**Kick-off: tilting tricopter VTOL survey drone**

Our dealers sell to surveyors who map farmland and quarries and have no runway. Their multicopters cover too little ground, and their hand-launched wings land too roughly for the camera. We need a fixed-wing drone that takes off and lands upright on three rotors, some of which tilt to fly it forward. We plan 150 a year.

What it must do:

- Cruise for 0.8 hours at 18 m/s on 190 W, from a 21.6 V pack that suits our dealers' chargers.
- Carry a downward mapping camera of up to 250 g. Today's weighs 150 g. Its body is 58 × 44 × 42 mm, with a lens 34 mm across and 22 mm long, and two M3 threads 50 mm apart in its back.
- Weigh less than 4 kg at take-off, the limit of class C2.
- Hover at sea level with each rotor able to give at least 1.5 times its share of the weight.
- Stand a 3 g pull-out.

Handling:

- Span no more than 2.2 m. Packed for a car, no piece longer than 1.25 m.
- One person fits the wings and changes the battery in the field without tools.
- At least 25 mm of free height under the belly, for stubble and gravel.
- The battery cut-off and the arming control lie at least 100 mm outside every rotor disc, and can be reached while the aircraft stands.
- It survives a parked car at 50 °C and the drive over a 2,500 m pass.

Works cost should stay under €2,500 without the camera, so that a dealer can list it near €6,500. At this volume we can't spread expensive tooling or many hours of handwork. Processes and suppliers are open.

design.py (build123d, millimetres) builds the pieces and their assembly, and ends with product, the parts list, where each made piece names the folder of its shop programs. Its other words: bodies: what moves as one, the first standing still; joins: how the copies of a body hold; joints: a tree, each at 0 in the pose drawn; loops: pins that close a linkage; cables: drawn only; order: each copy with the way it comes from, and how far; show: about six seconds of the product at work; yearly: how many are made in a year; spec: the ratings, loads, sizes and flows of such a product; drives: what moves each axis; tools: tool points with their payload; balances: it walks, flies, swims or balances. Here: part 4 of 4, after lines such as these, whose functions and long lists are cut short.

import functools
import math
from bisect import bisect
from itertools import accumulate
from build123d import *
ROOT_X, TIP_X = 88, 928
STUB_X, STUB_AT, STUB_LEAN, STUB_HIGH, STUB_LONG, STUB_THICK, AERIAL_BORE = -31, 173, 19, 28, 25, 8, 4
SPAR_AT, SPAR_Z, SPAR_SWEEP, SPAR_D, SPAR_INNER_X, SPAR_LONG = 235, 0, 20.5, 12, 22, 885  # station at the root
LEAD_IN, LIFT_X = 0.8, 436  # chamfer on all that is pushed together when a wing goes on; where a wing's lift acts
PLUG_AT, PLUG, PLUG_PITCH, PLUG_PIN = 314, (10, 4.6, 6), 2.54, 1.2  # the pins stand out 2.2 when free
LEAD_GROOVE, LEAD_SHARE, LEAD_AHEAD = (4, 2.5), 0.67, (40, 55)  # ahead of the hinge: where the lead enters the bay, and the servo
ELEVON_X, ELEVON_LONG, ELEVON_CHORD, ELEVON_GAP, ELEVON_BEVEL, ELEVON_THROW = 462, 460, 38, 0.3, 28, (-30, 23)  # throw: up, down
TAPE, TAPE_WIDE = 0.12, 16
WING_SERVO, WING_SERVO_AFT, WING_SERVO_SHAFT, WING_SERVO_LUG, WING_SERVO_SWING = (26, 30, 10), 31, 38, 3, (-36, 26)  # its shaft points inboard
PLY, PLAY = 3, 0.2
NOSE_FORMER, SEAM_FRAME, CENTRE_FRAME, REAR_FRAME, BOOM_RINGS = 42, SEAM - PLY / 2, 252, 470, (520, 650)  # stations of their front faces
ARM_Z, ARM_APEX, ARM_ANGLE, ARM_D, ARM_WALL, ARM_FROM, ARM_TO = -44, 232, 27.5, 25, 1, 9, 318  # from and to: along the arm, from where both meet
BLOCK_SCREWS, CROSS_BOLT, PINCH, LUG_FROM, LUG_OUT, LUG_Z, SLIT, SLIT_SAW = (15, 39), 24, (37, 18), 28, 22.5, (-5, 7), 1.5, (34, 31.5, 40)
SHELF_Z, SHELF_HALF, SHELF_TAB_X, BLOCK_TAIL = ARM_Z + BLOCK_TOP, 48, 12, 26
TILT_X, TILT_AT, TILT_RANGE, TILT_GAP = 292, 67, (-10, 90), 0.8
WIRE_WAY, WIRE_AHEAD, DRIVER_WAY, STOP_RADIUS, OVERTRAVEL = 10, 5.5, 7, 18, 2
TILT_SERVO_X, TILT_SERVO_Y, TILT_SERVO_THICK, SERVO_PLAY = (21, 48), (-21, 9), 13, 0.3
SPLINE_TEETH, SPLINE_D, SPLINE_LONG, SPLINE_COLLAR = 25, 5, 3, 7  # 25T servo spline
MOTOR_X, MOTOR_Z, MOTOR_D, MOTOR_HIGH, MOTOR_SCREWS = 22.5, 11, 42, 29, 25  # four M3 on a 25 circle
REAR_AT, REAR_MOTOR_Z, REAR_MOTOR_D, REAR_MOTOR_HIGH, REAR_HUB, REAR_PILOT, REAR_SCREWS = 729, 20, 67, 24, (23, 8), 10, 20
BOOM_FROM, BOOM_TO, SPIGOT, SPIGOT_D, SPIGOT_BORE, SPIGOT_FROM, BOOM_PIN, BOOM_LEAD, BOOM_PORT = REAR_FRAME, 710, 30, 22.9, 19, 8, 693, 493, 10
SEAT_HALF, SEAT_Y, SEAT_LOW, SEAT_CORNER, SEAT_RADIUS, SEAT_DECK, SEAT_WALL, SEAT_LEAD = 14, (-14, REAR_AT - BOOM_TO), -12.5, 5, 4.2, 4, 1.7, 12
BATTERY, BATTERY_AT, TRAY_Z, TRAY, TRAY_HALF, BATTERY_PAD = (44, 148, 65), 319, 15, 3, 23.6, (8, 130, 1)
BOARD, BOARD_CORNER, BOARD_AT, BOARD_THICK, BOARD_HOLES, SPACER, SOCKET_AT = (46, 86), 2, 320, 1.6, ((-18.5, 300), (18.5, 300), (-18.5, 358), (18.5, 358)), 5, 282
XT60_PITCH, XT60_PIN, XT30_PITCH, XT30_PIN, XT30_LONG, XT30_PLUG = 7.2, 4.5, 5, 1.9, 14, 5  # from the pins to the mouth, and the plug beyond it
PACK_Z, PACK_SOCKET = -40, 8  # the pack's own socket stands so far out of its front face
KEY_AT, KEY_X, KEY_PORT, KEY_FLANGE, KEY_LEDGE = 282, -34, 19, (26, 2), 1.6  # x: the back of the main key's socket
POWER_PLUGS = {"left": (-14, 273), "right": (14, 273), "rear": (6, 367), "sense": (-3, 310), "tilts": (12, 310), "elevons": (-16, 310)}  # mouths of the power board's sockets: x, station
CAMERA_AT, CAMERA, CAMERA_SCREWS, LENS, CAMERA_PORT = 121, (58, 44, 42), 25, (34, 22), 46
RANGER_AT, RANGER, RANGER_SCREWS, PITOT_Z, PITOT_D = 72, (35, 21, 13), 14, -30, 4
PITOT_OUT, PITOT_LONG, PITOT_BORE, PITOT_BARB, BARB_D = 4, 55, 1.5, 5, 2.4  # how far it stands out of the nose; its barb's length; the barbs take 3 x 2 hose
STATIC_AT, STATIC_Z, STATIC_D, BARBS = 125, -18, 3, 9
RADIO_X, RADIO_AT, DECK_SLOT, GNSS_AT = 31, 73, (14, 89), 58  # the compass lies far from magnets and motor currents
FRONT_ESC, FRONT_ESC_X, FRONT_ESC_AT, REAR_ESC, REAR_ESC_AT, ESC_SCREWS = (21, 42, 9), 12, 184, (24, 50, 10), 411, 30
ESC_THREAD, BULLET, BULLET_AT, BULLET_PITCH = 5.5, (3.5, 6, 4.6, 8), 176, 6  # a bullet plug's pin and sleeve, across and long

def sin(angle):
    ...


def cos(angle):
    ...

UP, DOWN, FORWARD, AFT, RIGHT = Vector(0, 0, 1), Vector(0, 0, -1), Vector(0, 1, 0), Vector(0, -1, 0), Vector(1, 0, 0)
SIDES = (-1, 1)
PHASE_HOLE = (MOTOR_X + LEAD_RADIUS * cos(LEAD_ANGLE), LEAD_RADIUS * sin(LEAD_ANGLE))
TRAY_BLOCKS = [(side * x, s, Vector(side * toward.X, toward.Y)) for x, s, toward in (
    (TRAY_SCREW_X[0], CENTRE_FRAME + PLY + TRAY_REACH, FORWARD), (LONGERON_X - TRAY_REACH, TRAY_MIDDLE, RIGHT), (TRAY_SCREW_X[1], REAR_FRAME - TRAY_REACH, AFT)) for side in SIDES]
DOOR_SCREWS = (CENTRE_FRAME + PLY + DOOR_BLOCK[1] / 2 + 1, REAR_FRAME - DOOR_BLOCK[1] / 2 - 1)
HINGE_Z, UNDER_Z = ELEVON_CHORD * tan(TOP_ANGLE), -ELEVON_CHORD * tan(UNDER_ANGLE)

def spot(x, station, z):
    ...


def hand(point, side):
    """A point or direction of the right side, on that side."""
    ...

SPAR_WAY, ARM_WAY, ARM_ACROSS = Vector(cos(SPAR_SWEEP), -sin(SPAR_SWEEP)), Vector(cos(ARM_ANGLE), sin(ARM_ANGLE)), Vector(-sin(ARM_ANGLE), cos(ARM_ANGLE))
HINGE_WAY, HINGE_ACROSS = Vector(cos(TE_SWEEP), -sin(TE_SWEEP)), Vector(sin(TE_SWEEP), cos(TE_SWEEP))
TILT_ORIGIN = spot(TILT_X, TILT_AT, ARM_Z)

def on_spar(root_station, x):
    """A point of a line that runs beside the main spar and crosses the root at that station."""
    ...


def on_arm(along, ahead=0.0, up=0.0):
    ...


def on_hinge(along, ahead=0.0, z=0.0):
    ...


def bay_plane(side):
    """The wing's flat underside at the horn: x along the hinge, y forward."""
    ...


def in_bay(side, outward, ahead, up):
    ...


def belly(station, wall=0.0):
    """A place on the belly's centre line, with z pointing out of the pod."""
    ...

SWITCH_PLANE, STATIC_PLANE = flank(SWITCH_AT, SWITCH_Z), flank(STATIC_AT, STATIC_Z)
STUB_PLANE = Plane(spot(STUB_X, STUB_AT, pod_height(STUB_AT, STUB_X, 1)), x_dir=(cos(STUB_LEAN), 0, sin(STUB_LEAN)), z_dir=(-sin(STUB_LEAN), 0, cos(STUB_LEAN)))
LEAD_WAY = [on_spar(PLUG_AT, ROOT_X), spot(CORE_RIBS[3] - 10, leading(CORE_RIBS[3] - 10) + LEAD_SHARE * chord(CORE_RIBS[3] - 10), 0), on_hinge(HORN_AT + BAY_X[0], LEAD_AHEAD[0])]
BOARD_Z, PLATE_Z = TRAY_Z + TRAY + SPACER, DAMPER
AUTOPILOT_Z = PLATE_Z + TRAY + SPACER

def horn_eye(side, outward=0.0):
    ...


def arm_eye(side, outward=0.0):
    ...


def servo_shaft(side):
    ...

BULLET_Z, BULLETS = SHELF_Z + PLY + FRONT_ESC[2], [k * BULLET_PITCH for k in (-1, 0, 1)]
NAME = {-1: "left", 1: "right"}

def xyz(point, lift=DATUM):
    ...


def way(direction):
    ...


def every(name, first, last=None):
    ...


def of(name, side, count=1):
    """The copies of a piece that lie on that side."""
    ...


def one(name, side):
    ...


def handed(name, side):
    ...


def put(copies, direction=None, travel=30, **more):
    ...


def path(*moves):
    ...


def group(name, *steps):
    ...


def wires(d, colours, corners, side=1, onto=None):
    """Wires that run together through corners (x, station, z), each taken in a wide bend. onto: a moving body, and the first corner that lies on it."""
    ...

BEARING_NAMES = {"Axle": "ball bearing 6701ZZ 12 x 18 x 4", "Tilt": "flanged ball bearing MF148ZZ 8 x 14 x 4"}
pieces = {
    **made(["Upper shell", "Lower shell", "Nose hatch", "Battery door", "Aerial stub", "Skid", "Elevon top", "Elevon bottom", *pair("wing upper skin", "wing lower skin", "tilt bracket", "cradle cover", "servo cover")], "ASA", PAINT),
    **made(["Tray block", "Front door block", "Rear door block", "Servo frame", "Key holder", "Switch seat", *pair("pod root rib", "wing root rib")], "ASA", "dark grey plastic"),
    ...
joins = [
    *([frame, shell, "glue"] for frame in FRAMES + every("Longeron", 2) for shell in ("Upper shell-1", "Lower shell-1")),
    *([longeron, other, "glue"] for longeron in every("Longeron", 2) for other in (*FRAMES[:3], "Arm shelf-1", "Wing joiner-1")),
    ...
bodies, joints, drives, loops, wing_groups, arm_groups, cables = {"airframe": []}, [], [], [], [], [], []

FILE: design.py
for side in SIDES:
    name, out, spar_way, arm_way, hinge_way = NAME[side], RIGHT * side, hand(SPAR_WAY, side), hand(ARM_WAY, side), hand(HINGE_WAY, side)
    upper, lower, root_rib, pod_rib, bracket, cradle = (handed(piece, side) for piece in ("wing upper skin", "wing lower skin", "wing root rib", "pod root rib", "tilt bracket", "cradle"))
    cores, tip_rib, nose_tape, normal = [handed(f"wing {half} core", side) for half in ("upper", "lower")], one("Tip rib", side), handed("nose tape", side), bay_plane(side).z_dir
    bearings = [[one(f"{place} bearing {ring} ring", side) for ring in ("outer", "inner")] for place in BEARING_NAMES]
    motor, rod_way = [one(f"Front motor {part}", side) for part in ("base", "stator", "rotor")], arm_eye(side) - horn_eye(side)
    clevises, clevis_nuts, arm_bushes = of("Clevis", side, 2), of("Clevis nut", side, 2), of("Arm bush", side, 2)
    joins += [
        *([piece, skin, "glue"] for piece in (root_rib, tip_rib, nose_tape) for skin in (upper, lower)),
        *([core, other, "glue"] for core, skin in zip(cores, (upper, lower)) for other in (skin, root_rib, tip_rib, nose_tape)), [*cores, "glue"],
        *([root_rib, one(piece, side), "glue"] for piece in ("Main spar", "Rear spar", "Root plug")),
        *([pod_rib, other, "glue"] for other in ("Upper shell-1", "Lower shell-1", "Wing joiner-1", one("Root socket", side))),
        *([pin, tip_rib, "glue"] for pin in of("Winglet pin", side, 2)),
        [upper, lower, "glue"], [handed("winglet", side), tip_rib, "glue"], [one("Servo frame", side), lower, "glue"],
        *([one(a, side), one(b, side), "glue"] for a, b in (("Elevon top", "Elevon core"), ("Elevon bottom", "Elevon core"), ("Horn", "Elevon bottom"), ("Hinge tape", "Elevon top"))),
        [one("Hinge tape", side), upper, "glue"], [one("Lock insert", side), root_rib, "press"],
        *([insert, one("Servo frame", side), "press"] for insert in of("Bay insert", side, 4)),
        [one("Arm tube", side), "Arm block-1", "clamp"], [one("Arm tube", side), bracket, "glue"], [one("Collar pin", side), bracket, "glue"], *([bush, one("Arm tube", side), "glue"] for bush in arm_bushes),
        *([piece, bracket, "press"] for piece in (*of("Axle insert", side, 3), one("Foot insert", side), one("Blanking plug", side))),
        *([outer, cradle, "press"] for outer, _ in bearings), [one("Stop pin", side), cradle, "press"], [one("Deck bush", side), cradle, "glue"],
        *([plug, one("Front speed controller", side), "press"] for plug in of("Phase plug", side, 3)),
    ]
    bodies |= {
        f"{name} cradle": [cradle, handed("cradle cover", side), *of("Cover screw, nylon patch", side, 2), one("Stop pin", side), one("Deck bush", side), *(outer for outer, _ in bearings),
                           one("Tilt servo", side), *of("Lug screw, nylon patch", side, 2), *motor[:2], *of("Front motor screw, thread lock", side, 4)],
        f"{name} rotor": [motor[2], *(one(piece, side) for piece in ("Front propeller", "Propeller washer", "Spinner nut"))],
        f"{name} elevon": [one(piece, side) for piece in ("Elevon core", "Elevon top", "Elevon bottom", "Horn")],
        f"{name} servo arm": [one("Elevon servo arm", side)],
        f"{name} pushrod": [one("Pushrod", side), *clevises, *clevis_nuts, *of("Clevis pin", side, 2)],
    }
    hinge_axis = way(hinge_way * side)
    # The whole tilt is for flight: on the ground the autopilot keeps it under 20 degrees, or the blades would strike.
    joints += [
        {"name": f"{name} tilt", "type": "hinge", "on": "airframe", "moves": f"{name} cradle", "at": xyz(hand(TILT_ORIGIN + RIGHT * 10, side)), "axis": [-1, 0, 0], "range": list(TILT_RANGE)},
        {"name": f"{name} rotor", "type": "hinge", "on": f"{name} cradle", "moves": f"{name} rotor", "at": xyz(hand(TILT_ORIGIN + Vector(MOTOR_X, 0, MOTOR_Z + 10), side)), "axis": [0, 0, -1]},
        {"name": f"{name} elevon servo", "type": "hinge", "on": "airframe", "moves": f"{name} servo arm", "at": xyz(servo_shaft(side)), "axis": hinge_axis, "range": list(WING_SERVO_SWING)},
        {"name": f"{name} pushrod", "type": "hinge", "on": f"{name} servo arm", "moves": f"{name} pushrod", "at": xyz(arm_eye(side)), "axis": hinge_axis, "range": [-42, 42]},
        {"name": f"{name} elevon", "type": "hinge", "on": "airframe", "moves": f"{name} elevon", "at": xyz(hand(on_hinge(ELEVON_LONG / 2, 0, HINGE_Z + TAPE / 2), side)), "axis": hinge_axis,
         "range": list(ELEVON_THROW), "flexes": one("Hinge tape", side)},
    ]
    loops.append({"between": [f"{name} pushrod", f"{name} elevon"], "at": xyz(horn_eye(side)), "axis": hinge_axis})
    drives += [
        {"joint": f"{name} tilt", "by": [one("Tilt servo output", side), one("Tilt servo", side)], "rated": 0.35, "peak": 0.95, "speed": 400},
        {"joint": f"{name} rotor", "by": motor[1:], "rated": 0.25, "peak": 0.4, "speed": 45000},
        {"joint": f"{name} elevon servo", "by": [one("Elevon servo", side), one("Elevon servo arm", side)], "rated": 0.2, "peak": 0.6, "speed": 450},
    ]
    wing_groups += [
        group(f"{name} core", put(one("Main spar", side)), put(root_rib, -spar_way, 100), put(one("Lock insert", side), DOWN, 15), put(one("Root plug", side), out, 15), put(one("Rear spar", side), -spar_way, 200),
              put(cores[1], DOWN), put(cores[0], UP), put(tip_rib, out, 15), put(nose_tape, FORWARD)),
        group(f"{name} pushrod", put(one("Pushrod", side)), *(put(ends[k], rod_way * end, 15) for ends in (clevis_nuts, clevises) for k, end in enumerate(SIDES))),
        group(f"{name} elevon", put(one("Elevon core", side)), put(one("Elevon top", side), UP), put(one("Elevon bottom", side), DOWN), put(one("Horn", side), DOWN)),
        group(f"{name} servo", put(handed("servo cover", side)), put([one("Elevon servo", side), one("Elevon servo arm", side)], normal), put(of("Servo screw", side, 2), normal, 15)),
        group(f"{name} wing", put(lower), put(one("Servo frame", side), normal), put(of("Bay insert", side, 4), -normal, 15), put(f"@{name} core", UP, 40), put(upper, UP, 40),
              put(of("Winglet pin", side, 2), out, 15), put(handed("winglet", side), out), put(f"@{name} elevon", -hand(HINGE_ACROSS, side), 60), put(one("Hinge tape", side), UP),
              put(f"@{name} servo", -normal), put(of("Bay screw, nylon patch", side, 4), -normal, 15), put(f"@{name} pushrod", -normal, 20), put(of("Clevis pin", side, 2), hinge_way, 10)),
    ]
    arm_groups += [
        group(f"{name} cradle", put(cradle), *(put(rings, -out) for rings in bearings[::-1]), put(one("Stop pin", side), -out, 15), put(one("Deck bush", side), UP, 10), put(motor, UP, 40), put(of("Front motor screw, thread lock", side, 4), DOWN),
              put([one("Tilt servo", side), one("Tilt servo output", side)], path=path(out * (SPLINE_LONG + 0.2), DOWN * 25)), put(of("Lug screw, nylon patch", side, 2), DOWN, 20)),
        group(f"{name} tube", put(one("Arm tube", side)), *(put(bush, arm_way * end, 15) for bush, end in zip(arm_bushes, SIDES))),
        # the leads are drawn through axle and arm after the centre screw and before the cover, one plug at a time
        group(f"{name} arm", put(bracket), put(of("Axle insert", side, 3), out, 15), put(one("Foot insert", side), DOWN, 15), put(one("Tilt axle", side), out), put(of("Axle screw, nylon patch", side, 3), out),
              put(f"@{name} tube", -arm_way, 40), put(one("Collar pin", side), DOWN, 15), put(one("Landing pad", side), DOWN, 15), put(f"@{name} cradle", out, 40), put(one("Centre screw, nylon patch", side), -out, 50),
              put(one("Blanking plug", side), -out, 10), put(handed("cradle cover", side), DOWN, 20), put(of("Cover screw, nylon patch", side, 2), DOWN, 20)),
    ]
bodies["rear rotor"] = ["Rear motor rotor-1", "Rear propeller-1", *every("Propeller screw, thread lock", 2)]
joints.append({"name": "rear rotor", "type": "hinge", "on": "airframe", "moves": "rear rotor", "at": xyz(spot(0, REAR_AT, REAR_MOTOR_Z + 10)), "axis": [0, 0, 1]})
drives.append({"joint": "rear rotor", "by": ["Rear motor stator-1", "Rear motor rotor-1"], "rated": 0.6, "peak": 1.0, "speed": 19800})

# Electrics
# Rails: battery 21.6 V (25.2 V full), 30 A lasting and 60 A for seconds, through the main key and the shunt to three XT30 sockets of 30 A;
#        tilt rail 7.4 V 5 A, elevon rail 7.4 V 5 A and logic rail 5 V 2 A, each from its own step-down converter and fuse on the power board.
# Front motors (18 A peak): a 30 A controller each, three phase wires through the arm and the hollow tilt axle, plugged into the controller's top behind the nose hatch.
# Rear motor (21 A peak): a 40 A controller with active brake; three phase wires and the index sensor's lead lie in the boom with slack, and meet the
#        motor's own leads at the tail opening. Each controller takes a signal lead from the autopilot.
# Tilt and elevon servos (2 A at stall, angle sensor inside): one three-core lead each from the autopilot's servo header, whose two banks take one rail each,
#        4 A at most through a plug of 6 A; the wings' leads part at the root plugs.
# Satellite receiver, both radios, rangefinder, airspeed sensor and camera (1.4 A with the autopilot): one lead each with 5 V and data from the autopilot.
# Stop: the main key on the left flank breaks the battery's plus and cuts every rail; the arming switch on the right flank and the radio's kill command
#        take the signal off all three controllers. Key and switch lie outside all three rotor discs, and are reached while the aircraft stands.
# Servo, signal and sensor leads end in keyed plugs of 1.25 and 2.54 pitch, whose housings are clipped on after threading, and the rear phases in
#        bullet plugs; each is drawn to its socket without them
PHASES, POLES, SIGNAL, LEAD = ("yellow", "blue", "black"), ("red", "black"), ("white", "black"), ("red", "black", "white")
HEADER_AT, FRONT_HEADER_AT, LOW_ROW, HIGH_ROW = CAMERA_AT + 22, CAMERA_AT - 22, AUTOPILOT_Z + 3.8, AUTOPILOT_Z + 8
BOARD_TOP, UNDER_BOARD, FRONT_ESC_Z, REAR_ESC_Z = BOARD_Z + BOARD_THICK, BOARD_Z - 2.4, SHELF_Z + PLY + 4, TRAY_Z + TRAY + 4.5
MOUTH_Z, FRONT_ESC_END, SLOT_AT = BOARD_TOP + 2.6, FRONT_ESC_AT + FRONT_ESC[1] / 2, DECK_SLOT[1]
REAR_ESC_FRONT, REAR_ESC_END = (REAR_ESC_AT + end * REAR_ESC[1] / 2 for end in SIDES)


def in_unit(x, y, z):
    return TILT_ORIGIN + Vector(x, y, z)


def fold(x):
    """A fold in the middle bay, from the centre frame forward, which pays out the 120 mm that the tray drops."""
    return [(x, s, z) for s, z in ((CENTRE_FRAME + 8, 31), (CENTRE_FRAME - 2, 31), (240, 39), (186, 39), (186, 29), (242, 29), (242, 19), (182, 19))]


def to_autopilot(x):
    return [(x, SLOT_AT, LOW_ROW), (x, FRONT_HEADER_AT, LOW_ROW)]


for side in SIDES:
    x, mouth = POWER_PLUGS["right"]
    cradle = f"{NAME[side]} cradle"
    phases = wires(2.4, PHASES, [(7, 198, 11.5), (6, 227, 11.5), on_arm(3.5, 1.5, -1.5), on_arm(CROSS_BOLT, 5.2, -1.5), on_arm(ARM_TO - 2, WIRE_AHEAD + 0.5, 1.3), in_unit(-8.5, 0, 1.3),
                                 in_unit(8.5, 0, 1.3), in_unit(*PHASE_HOLE, 2.5), in_unit(*PHASE_HOLE, MOTOR_Z + 7)], side, (cradle, 6))
    for wire, offset_x in zip(phases, BULLETS):
        wire["through"].insert(0, ["airframe", xyz(hand(spot(FRONT_ESC_X + offset_x, BULLET_AT, BULLET_Z + BULLET[3]), side)), way(UP)])
    cables += [
        *phases,
        *wires(2.4, POLES, [(x, mouth - XT30_PLUG, MOUTH_Z), (x, 245, MOUTH_Z), (x, 195, 31), (x + 2, 195, 10.5), (x + 4, 246, 10.5), (x + 4, 246, FRONT_ESC_Z + 1.5), (x + 2, FRONT_ESC_END, FRONT_ESC_Z + 1.5)], side),  # its loop lets the tray drop
        *wires(0.8, SIGNAL, [(3, HEADER_AT, LOW_ROW), (3, 166, LOW_ROW), (13.8, 169, -4), (13.8, 169, FRONT_ESC_Z + 5)], side),
        *wires(1, LEAD, [(6, HEADER_AT, LOW_ROW), (6, 160, LOW_ROW), (1.2, 180, -10), (1.2, 235, -10), on_arm(0.5, -3.5, -4), on_arm(CROSS_BOLT, -4.5, -4), on_arm(ARM_TO - 2, WIRE_AHEAD, -2.6), in_unit(-8.5, -0.5, -2.6),
                         *(in_unit(*p) for p in ((11, -0.5, -2.6), (11, -15, -1), (17, -15, -8.6), (24, -15, -8.6), (24, 14, -8.6), (24, 14, -2), (24, TILT_SERVO_Y[1], -2)))], side, (cradle, 8)),
        *wires(1, LEAD, [(9, HEADER_AT, LOW_ROW), (9, 174, LOW_ROW), (43, 187, 14), (43, 228, 14), (43, 258, 4), (43, PLUG_AT, 0), (ROOT_X - PLUG_PIN - PLUG[2], PLUG_AT, 0)], side),
        *wires(1, LEAD, [*(p + DOWN * LEAD_GROOVE[1] / 2 for p in (on_spar(PLUG_AT, ROOT_X + PLUG[2]), *LEAD_WAY[1:])), *(in_bay(1, x, LEAD_AHEAD[1], 7) for x in (-6, 3))], side),
    ]
POLE_X, PLUG_END, KEY_END = XT60_PITCH / 2, BATTERY_AT - PACK_SOCKET - 8, KEY_X + 2.8
cables += [
    *wires(3.4, POLES[:1], [(-POLE_X, PLUG_END, PACK_Z), (-POLE_X + 2, KEY_AT + POLE_X, PACK_Z), (KEY_END, KEY_AT + POLE_X, PACK_Z)]),
    *wires(3.4, POLES[:1], [(KEY_END, KEY_AT - POLE_X, PACK_Z), (-POLE_X, KEY_AT - POLE_X, PACK_Z), (-POLE_X, SOCKET_AT, BOARD_Z - 24)]),
    *wires(3.4, POLES[1:], [(POLE_X, PLUG_END, PACK_Z), (POLE_X + 8, SOCKET_AT - 12, PACK_Z - 6), (POLE_X, SOCKET_AT, -16), (POLE_X, SOCKET_AT, BOARD_Z - 24)]),
    *wires(2.4, POLES, [(POWER_PLUGS["rear"][0], POWER_PLUGS["rear"][1] + XT30_PLUG, MOUTH_Z), (6, 376, MOUTH_Z), (16.5, 386, 25), *((x, REAR_ESC_END + 12, REAR_ESC_Z) for x in (16.5, -4)), (-4, REAR_ESC_END, REAR_ESC_Z)]),
    *wires(0.8, SIGNAL, [(0, HEADER_AT, LOW_ROW), (0, 165, LOW_ROW), *fold(2)[::-1], (10.3, 274, UNDER_BOARD), (10.3, REAR_ESC_FRONT, UNDER_BOARD)]),
    *wires(2.4, (*PHASES, "grey"), [*((x, s, REAR_ESC_Z) for x, s in ((5.5, REAR_ESC_FRONT), (5.5, REAR_ESC_FRONT - 11.5), (-16.5, REAR_ESC_FRONT - 11.5), (-16.5, 441))), (0, 459, 21.5), (0, BOOM_LEAD - 4.5, 21.5), (0, BOOM_LEAD + 6.5, -2),
                                    *((9 * sin(90 * k), 520 + 10 * k, -9 * cos(90 * k)) for k in range(14)),  # a loose coil, so that the plugs can be drawn out of the tail
                                    (0, BOOM_PIN - 22, -5.3), *((0, REAR_AT - SEAT_LEAD, z) for z in (-5.3, REAR_MOTOR_Z + 7))]),
    *wires(0.9, ("red", "red", "yellow", "white", "black", "black"), [(*POWER_PLUGS["sense"], BOARD_TOP + 4.3), (*POWER_PLUGS["sense"], 37), *fold(-3), (-15, 166, 31), (-18, 126, 31), (-18, 126, AUTOPILOT_Z + 5.9)]),
    *(wire for rail, x in (("tilts", 7), ("elevons", -8))
      for wire in wires(1.3, ("red", "red", "black", "black"), [(*POWER_PLUGS[rail], BOARD_TOP + 7), (*POWER_PLUGS[rail], BOARD_TOP + 12), *fold(x), (x, 168, HIGH_ROW), (x, HEADER_AT, HIGH_ROW)])),
    *wires(0.8, (*LEAD, "yellow"), [(0, GNSS_AT + 11, 2), (0, 80, 2), *to_autopilot(-0.5)]),
    *wires(0.8, LEAD, [(RADIO_X, 80, 6), (RADIO_X, 80, 16), *to_autopilot(3)]),
    *wires(0.8, (*LEAD, "yellow"), [(-RADIO_X, 80, 8), (-RADIO_X, 80, 17), *to_autopilot(-4)]),  # the telemetry radio: 5 V, ground, transmit and receive
    *wires(1.4, ("black",), [(-RADIO_X, 64, 8), (-RADIO_X, 64, 20), (-42, 125, 17), (-42, 165, 17), (-31, STUB_AT, 28), STUB_PLANE.offset(-4).origin, STUB_PLANE.offset(1).origin]),
    *wires(0.8, LEAD, [(-10, RANGER_AT + RANGER[1] / 2, -10), (-10, SLOT_AT, -10), *to_autopilot(-8.5)]),
    *wires(0.8, LEAD, [(RADIO_X - 5.5, 81, -9), (11, SLOT_AT, -11), *to_autopilot(8.5)]),
    *wires(1, LEAD, [(18, FRONT_HEADER_AT, -20), (18, SLOT_AT, -20), (18, SLOT_AT, 30), (18, 116, 30), (18, 116, AUTOPILOT_Z + 5.9)]),
    *wires(1.1, POLES, [*(SWITCH_PLANE.offset(-deep).origin for deep in (18, 27)), (34, 270, -20), (43, 256, -17), (43, 198, -17), (42, 174, 17), (42, 148, 17), (26, 134, 31), (18, 126, 31), (18, 126, AUTOPILOT_Z + 5.9)]),
    *wires(3, ("white",), [(0, PITOT_LONG - PITOT_OUT, PITOT_Z), (0, 58, PITOT_Z), (RADIO_X + 3, RADIO_AT - BARBS / 2, PITOT_Z), (RADIO_X + 3, RADIO_AT - BARBS / 2, -PLY - 13)]),  # the pitot's hose
    *wires(3, ("white",), [*(STATIC_PLANE.offset(-deep).origin for deep in (7, 20)), (RADIO_X + 3, RADIO_AT + BARBS / 2, PITOT_Z), (RADIO_X + 3, RADIO_AT + BARBS / 2, -PLY - 13)]),  # the static port's hose
]

order = [
    group("shelf", put("Arm shelf-1"), put("Arm block-1", DOWN, 40), put(every("Block washer", 4), UP, 10), put(every("Block screw, thread lock", 4), UP, 15)),
    group("tray", put("Power board-1"), put("Battery socket-1", DOWN, 25), put(every("Controller socket", 3), UP, 15), put(every("Controller plug", 2), FORWARD, 10), put("Controller plug-3", AFT, 10),
          put(every("Board spacer", 4), DOWN, 15), put("Battery tray-1", DOWN), put(every("Board screw", 4), DOWN, 20), put(every("Board nut", 4), UP, 10),
          put("Rear speed controller-1", UP, 20), put(every("Tray screw, nylon patch", 7, 8), DOWN, 15), put(every("Battery pad", 2), DOWN, 10)),
    group("nose deck", put("Nose deck-1"), put("Nose former-1", DOWN, 15), put(every("Hatch magnet", 2), UP, 10), put(every("Damper", 4), UP, 15), put(every("Damper screw, thread lock", 4), DOWN, 15), put(["Rangefinder-1", "Airspeed sensor-1"], DOWN, 20),
          put(every("Rangefinder screw, thread lock", 2), UP, 15), put(["Telemetry radio-1", "Control receiver-1", "Satellite receiver-1"], UP, 15)),
    group("key socket", put("Key holder-1"), put("Key socket-1", -RIGHT)),
    group("belly", put("Lower shell-1"), put("@key socket", RIGHT), put("Static port-1", STATIC_PLANE.z_dir, 15),
          put("Switch seat-1", -SWITCH_PLANE.z_dir, 10), put("Arming switch-1", -SWITCH_PLANE.z_dir, 20), put("Switch nut-1", SWITCH_PLANE.z_dir, 15)),
    group("skid", put("Skid-1"), put("Foot insert-3", DOWN, 15), put("Landing pad-3", DOWN, 15)),
    group("camera", put("Camera plate-1"), put(every("Board screw", 5, 8), DOWN, 20), put(every("Board spacer", 5, 8), UP, 15), put("Autopilot-1", UP, 20), put(every("Board nut", 5, 8), UP, 15), put("Camera-1", DOWN), put(every("Camera screw, thread lock", 2), UP, 25)),
    group("hatch", put("Hatch frame-1"), put(every("Hatch magnet", 3, 4), UP, 10), put("Nose hatch-1", UP, 60)),
    *wing_groups, *arm_groups,
    put("Wing joiner-1"),
    *(put(one("Longeron", side), hand(SPAR_WAY, side), 90) for side in SIDES),
    put("Centre frame-1", UP, 130), put("@shelf", FORWARD, 110), put("Seam frame-1", FORWARD), put("Rear frame-1", AFT),
    *(put(f"Tray block-{k + 1}", -toward, 15) for k, (_, _, toward) in enumerate(TRAY_BLOCKS)), put(every("Tray insert", 6), DOWN, 100),
    put("Boom tube-1", AFT, 100), put("Front boom ring-1", AFT, 220), put("Rear boom ring-1", AFT, 80), put("Motor seat-1", AFT, 45), put("Boom pin-1", RIGHT, 40), put(["Cable bush-1", "Boom bush-1"], UP, 10),
    put("Front door block-1", AFT, 15), put("Rear door block-1", FORWARD, 15), *(put(f"Door insert-{k + 1}", belly(s).z_dir, 15) for k, s in enumerate(DOOR_SCREWS)),
    *(step for side in SIDES for step in (put(handed("pod root rib", side), hand(SPAR_WAY, side), 40), put(one("Root socket", side), RIGHT * side, 15), put(handed("seam strip", side), RIGHT * side))),
    put("@nose deck", FORWARD), put("@belly", DOWN, 100), put("Pitot tube-1", FORWARD, 70), put("@skid", DOWN, 50),
    # while the pod is open from above, all leads are laid and plugged, and the rear motor's are drawn through the boom
    put("@tray", DOWN, 115), put(every("Tray screw, nylon patch", 6), DOWN, 100), put("Battery plug-1", DOWN, 100),
    put(every("Front speed controller", 2), path=path(UP * 5, FORWARD * (FRONT_ESC_AT - CAMERA_AT), UP * 60)), put(every("Controller screw, thread lock", 4), DOWN, 55),
    *(put(f"@{NAME[side]} arm", hand(ARM_WAY, side), 80) for side in SIDES), put(every("Cross bolt, thread lock", 2) + every("Pinch screw, thread lock", 2), DOWN, 55), put(every("Phase plug", 6), UP, 70),
    put("Upper shell-1", UP, 60), group("aerial", put("Aerial stub-1"), put("Aerial-1", -STUB_PLANE.z_dir)), put("@aerial", STUB_PLANE.z_dir),
    put(["Rear motor base-1", "Rear motor stator-1", "Rear motor rotor-1"], UP), put(every("Rear motor screw, thread lock", 4), DOWN, 50),
    put("@camera", UP, 90), put(every("Damper screw, thread lock", 5, 8), UP, 20),
    *(put(f"@{NAME[side]} wing", hand(SPAR_WAY, side), 90) for side in SIDES), put(every("Wing thumb screw", 2), DOWN),
    put("Battery-1", path=path(FORWARD * 10, DOWN * 100)), put(every("Battery strap", 2), in_place="tied"), put("Battery plug-2", path=path(FORWARD * 10, DOWN * 50)), put("Battery door-1", DOWN),
    *(put(f"Door screw, nylon patch-{k + 1}", belly(s).z_dir, 15) for k, s in enumerate(DOOR_SCREWS)),
    put("@hatch", path=path(UP * 0.1, FORWARD * 4, UP * 60)),
    put(every("Front propeller", 2), UP), put(every("Propeller washer", 2), UP, 20), put(every("Spinner nut", 2), UP, 20), put("Rear propeller-1", UP), put(every("Propeller screw, thread lock", 2), UP, 20),
    put("Main key-1", -RIGHT),
]


def flight(seconds, front, rear, tilt=(0, 0), elevons=(0, 0)):
    move = {"rear rotor": 360 * rear}
    for side, angle, throw in zip(SIDES, tilt, elevons):
        move |= {f"{NAME[side]} rotor": 360 * front, f"{NAME[side]} tilt": angle, f"{NAME[side]} elevon servo": throw}
    return {"move": move, "seconds": seconds, "steady": True}


product = {
    "name": "Tilting tricopter VTOL fixed-wing drone",
    "yearly": 150,
    "pieces": pieces,
    "bodies": bodies,
    "joins": joins,
    "joints": joints,
    "loops": loops,
    "drives": drives,
    "tools": [{"on": "Camera plate-1", "at": xyz(spot(0, CAMERA_AT, PLATE_Z)), "payload_kg": 0.25}],  # the 150 g camera as drawn is part of this load
    "balances": True,
    "cables": cables,
    "order": order,
    "show": [flight(1.2, 4, 2), flight(0.8, 7, 3.5, (-10, 10)), flight(1.5, 12, 5, (90, 90)), flight(0.7, 15, 5, (90, 90), WING_SERVO_SWING), flight(0.7, 18, 5, (90, 90), WING_SERVO_SWING[::-1]), flight(1.5, 23, 7)],
    # Power and time are those of cruise at 18 m/s, with the elevons trimmed 9 degrees up; hover with the full load takes about 500 W.
    "spec": {"grams": 3000, "size": [2000, None, None], "volts": 21.6, "watts": 190, "run_hours": 0.8, "use": "outdoor",
             # full thrust of the three rotors, and each wing's lift in a pull-out of 3 g
             "loads": [*({"on": one("Front motor base", side), "newtons": 20, "way": [0, 0, 1]} for side in SIDES), {"on": "Rear motor base-1", "newtons": 32, "way": [0, 0, 1]},
                       *({"on": one("Main spar", side), "newtons": 48, "way": [0, 0, 1], "at": xyz(hand(on_spar(SPAR_AT, LIFT_X), side))} for side in SIDES)]},
}
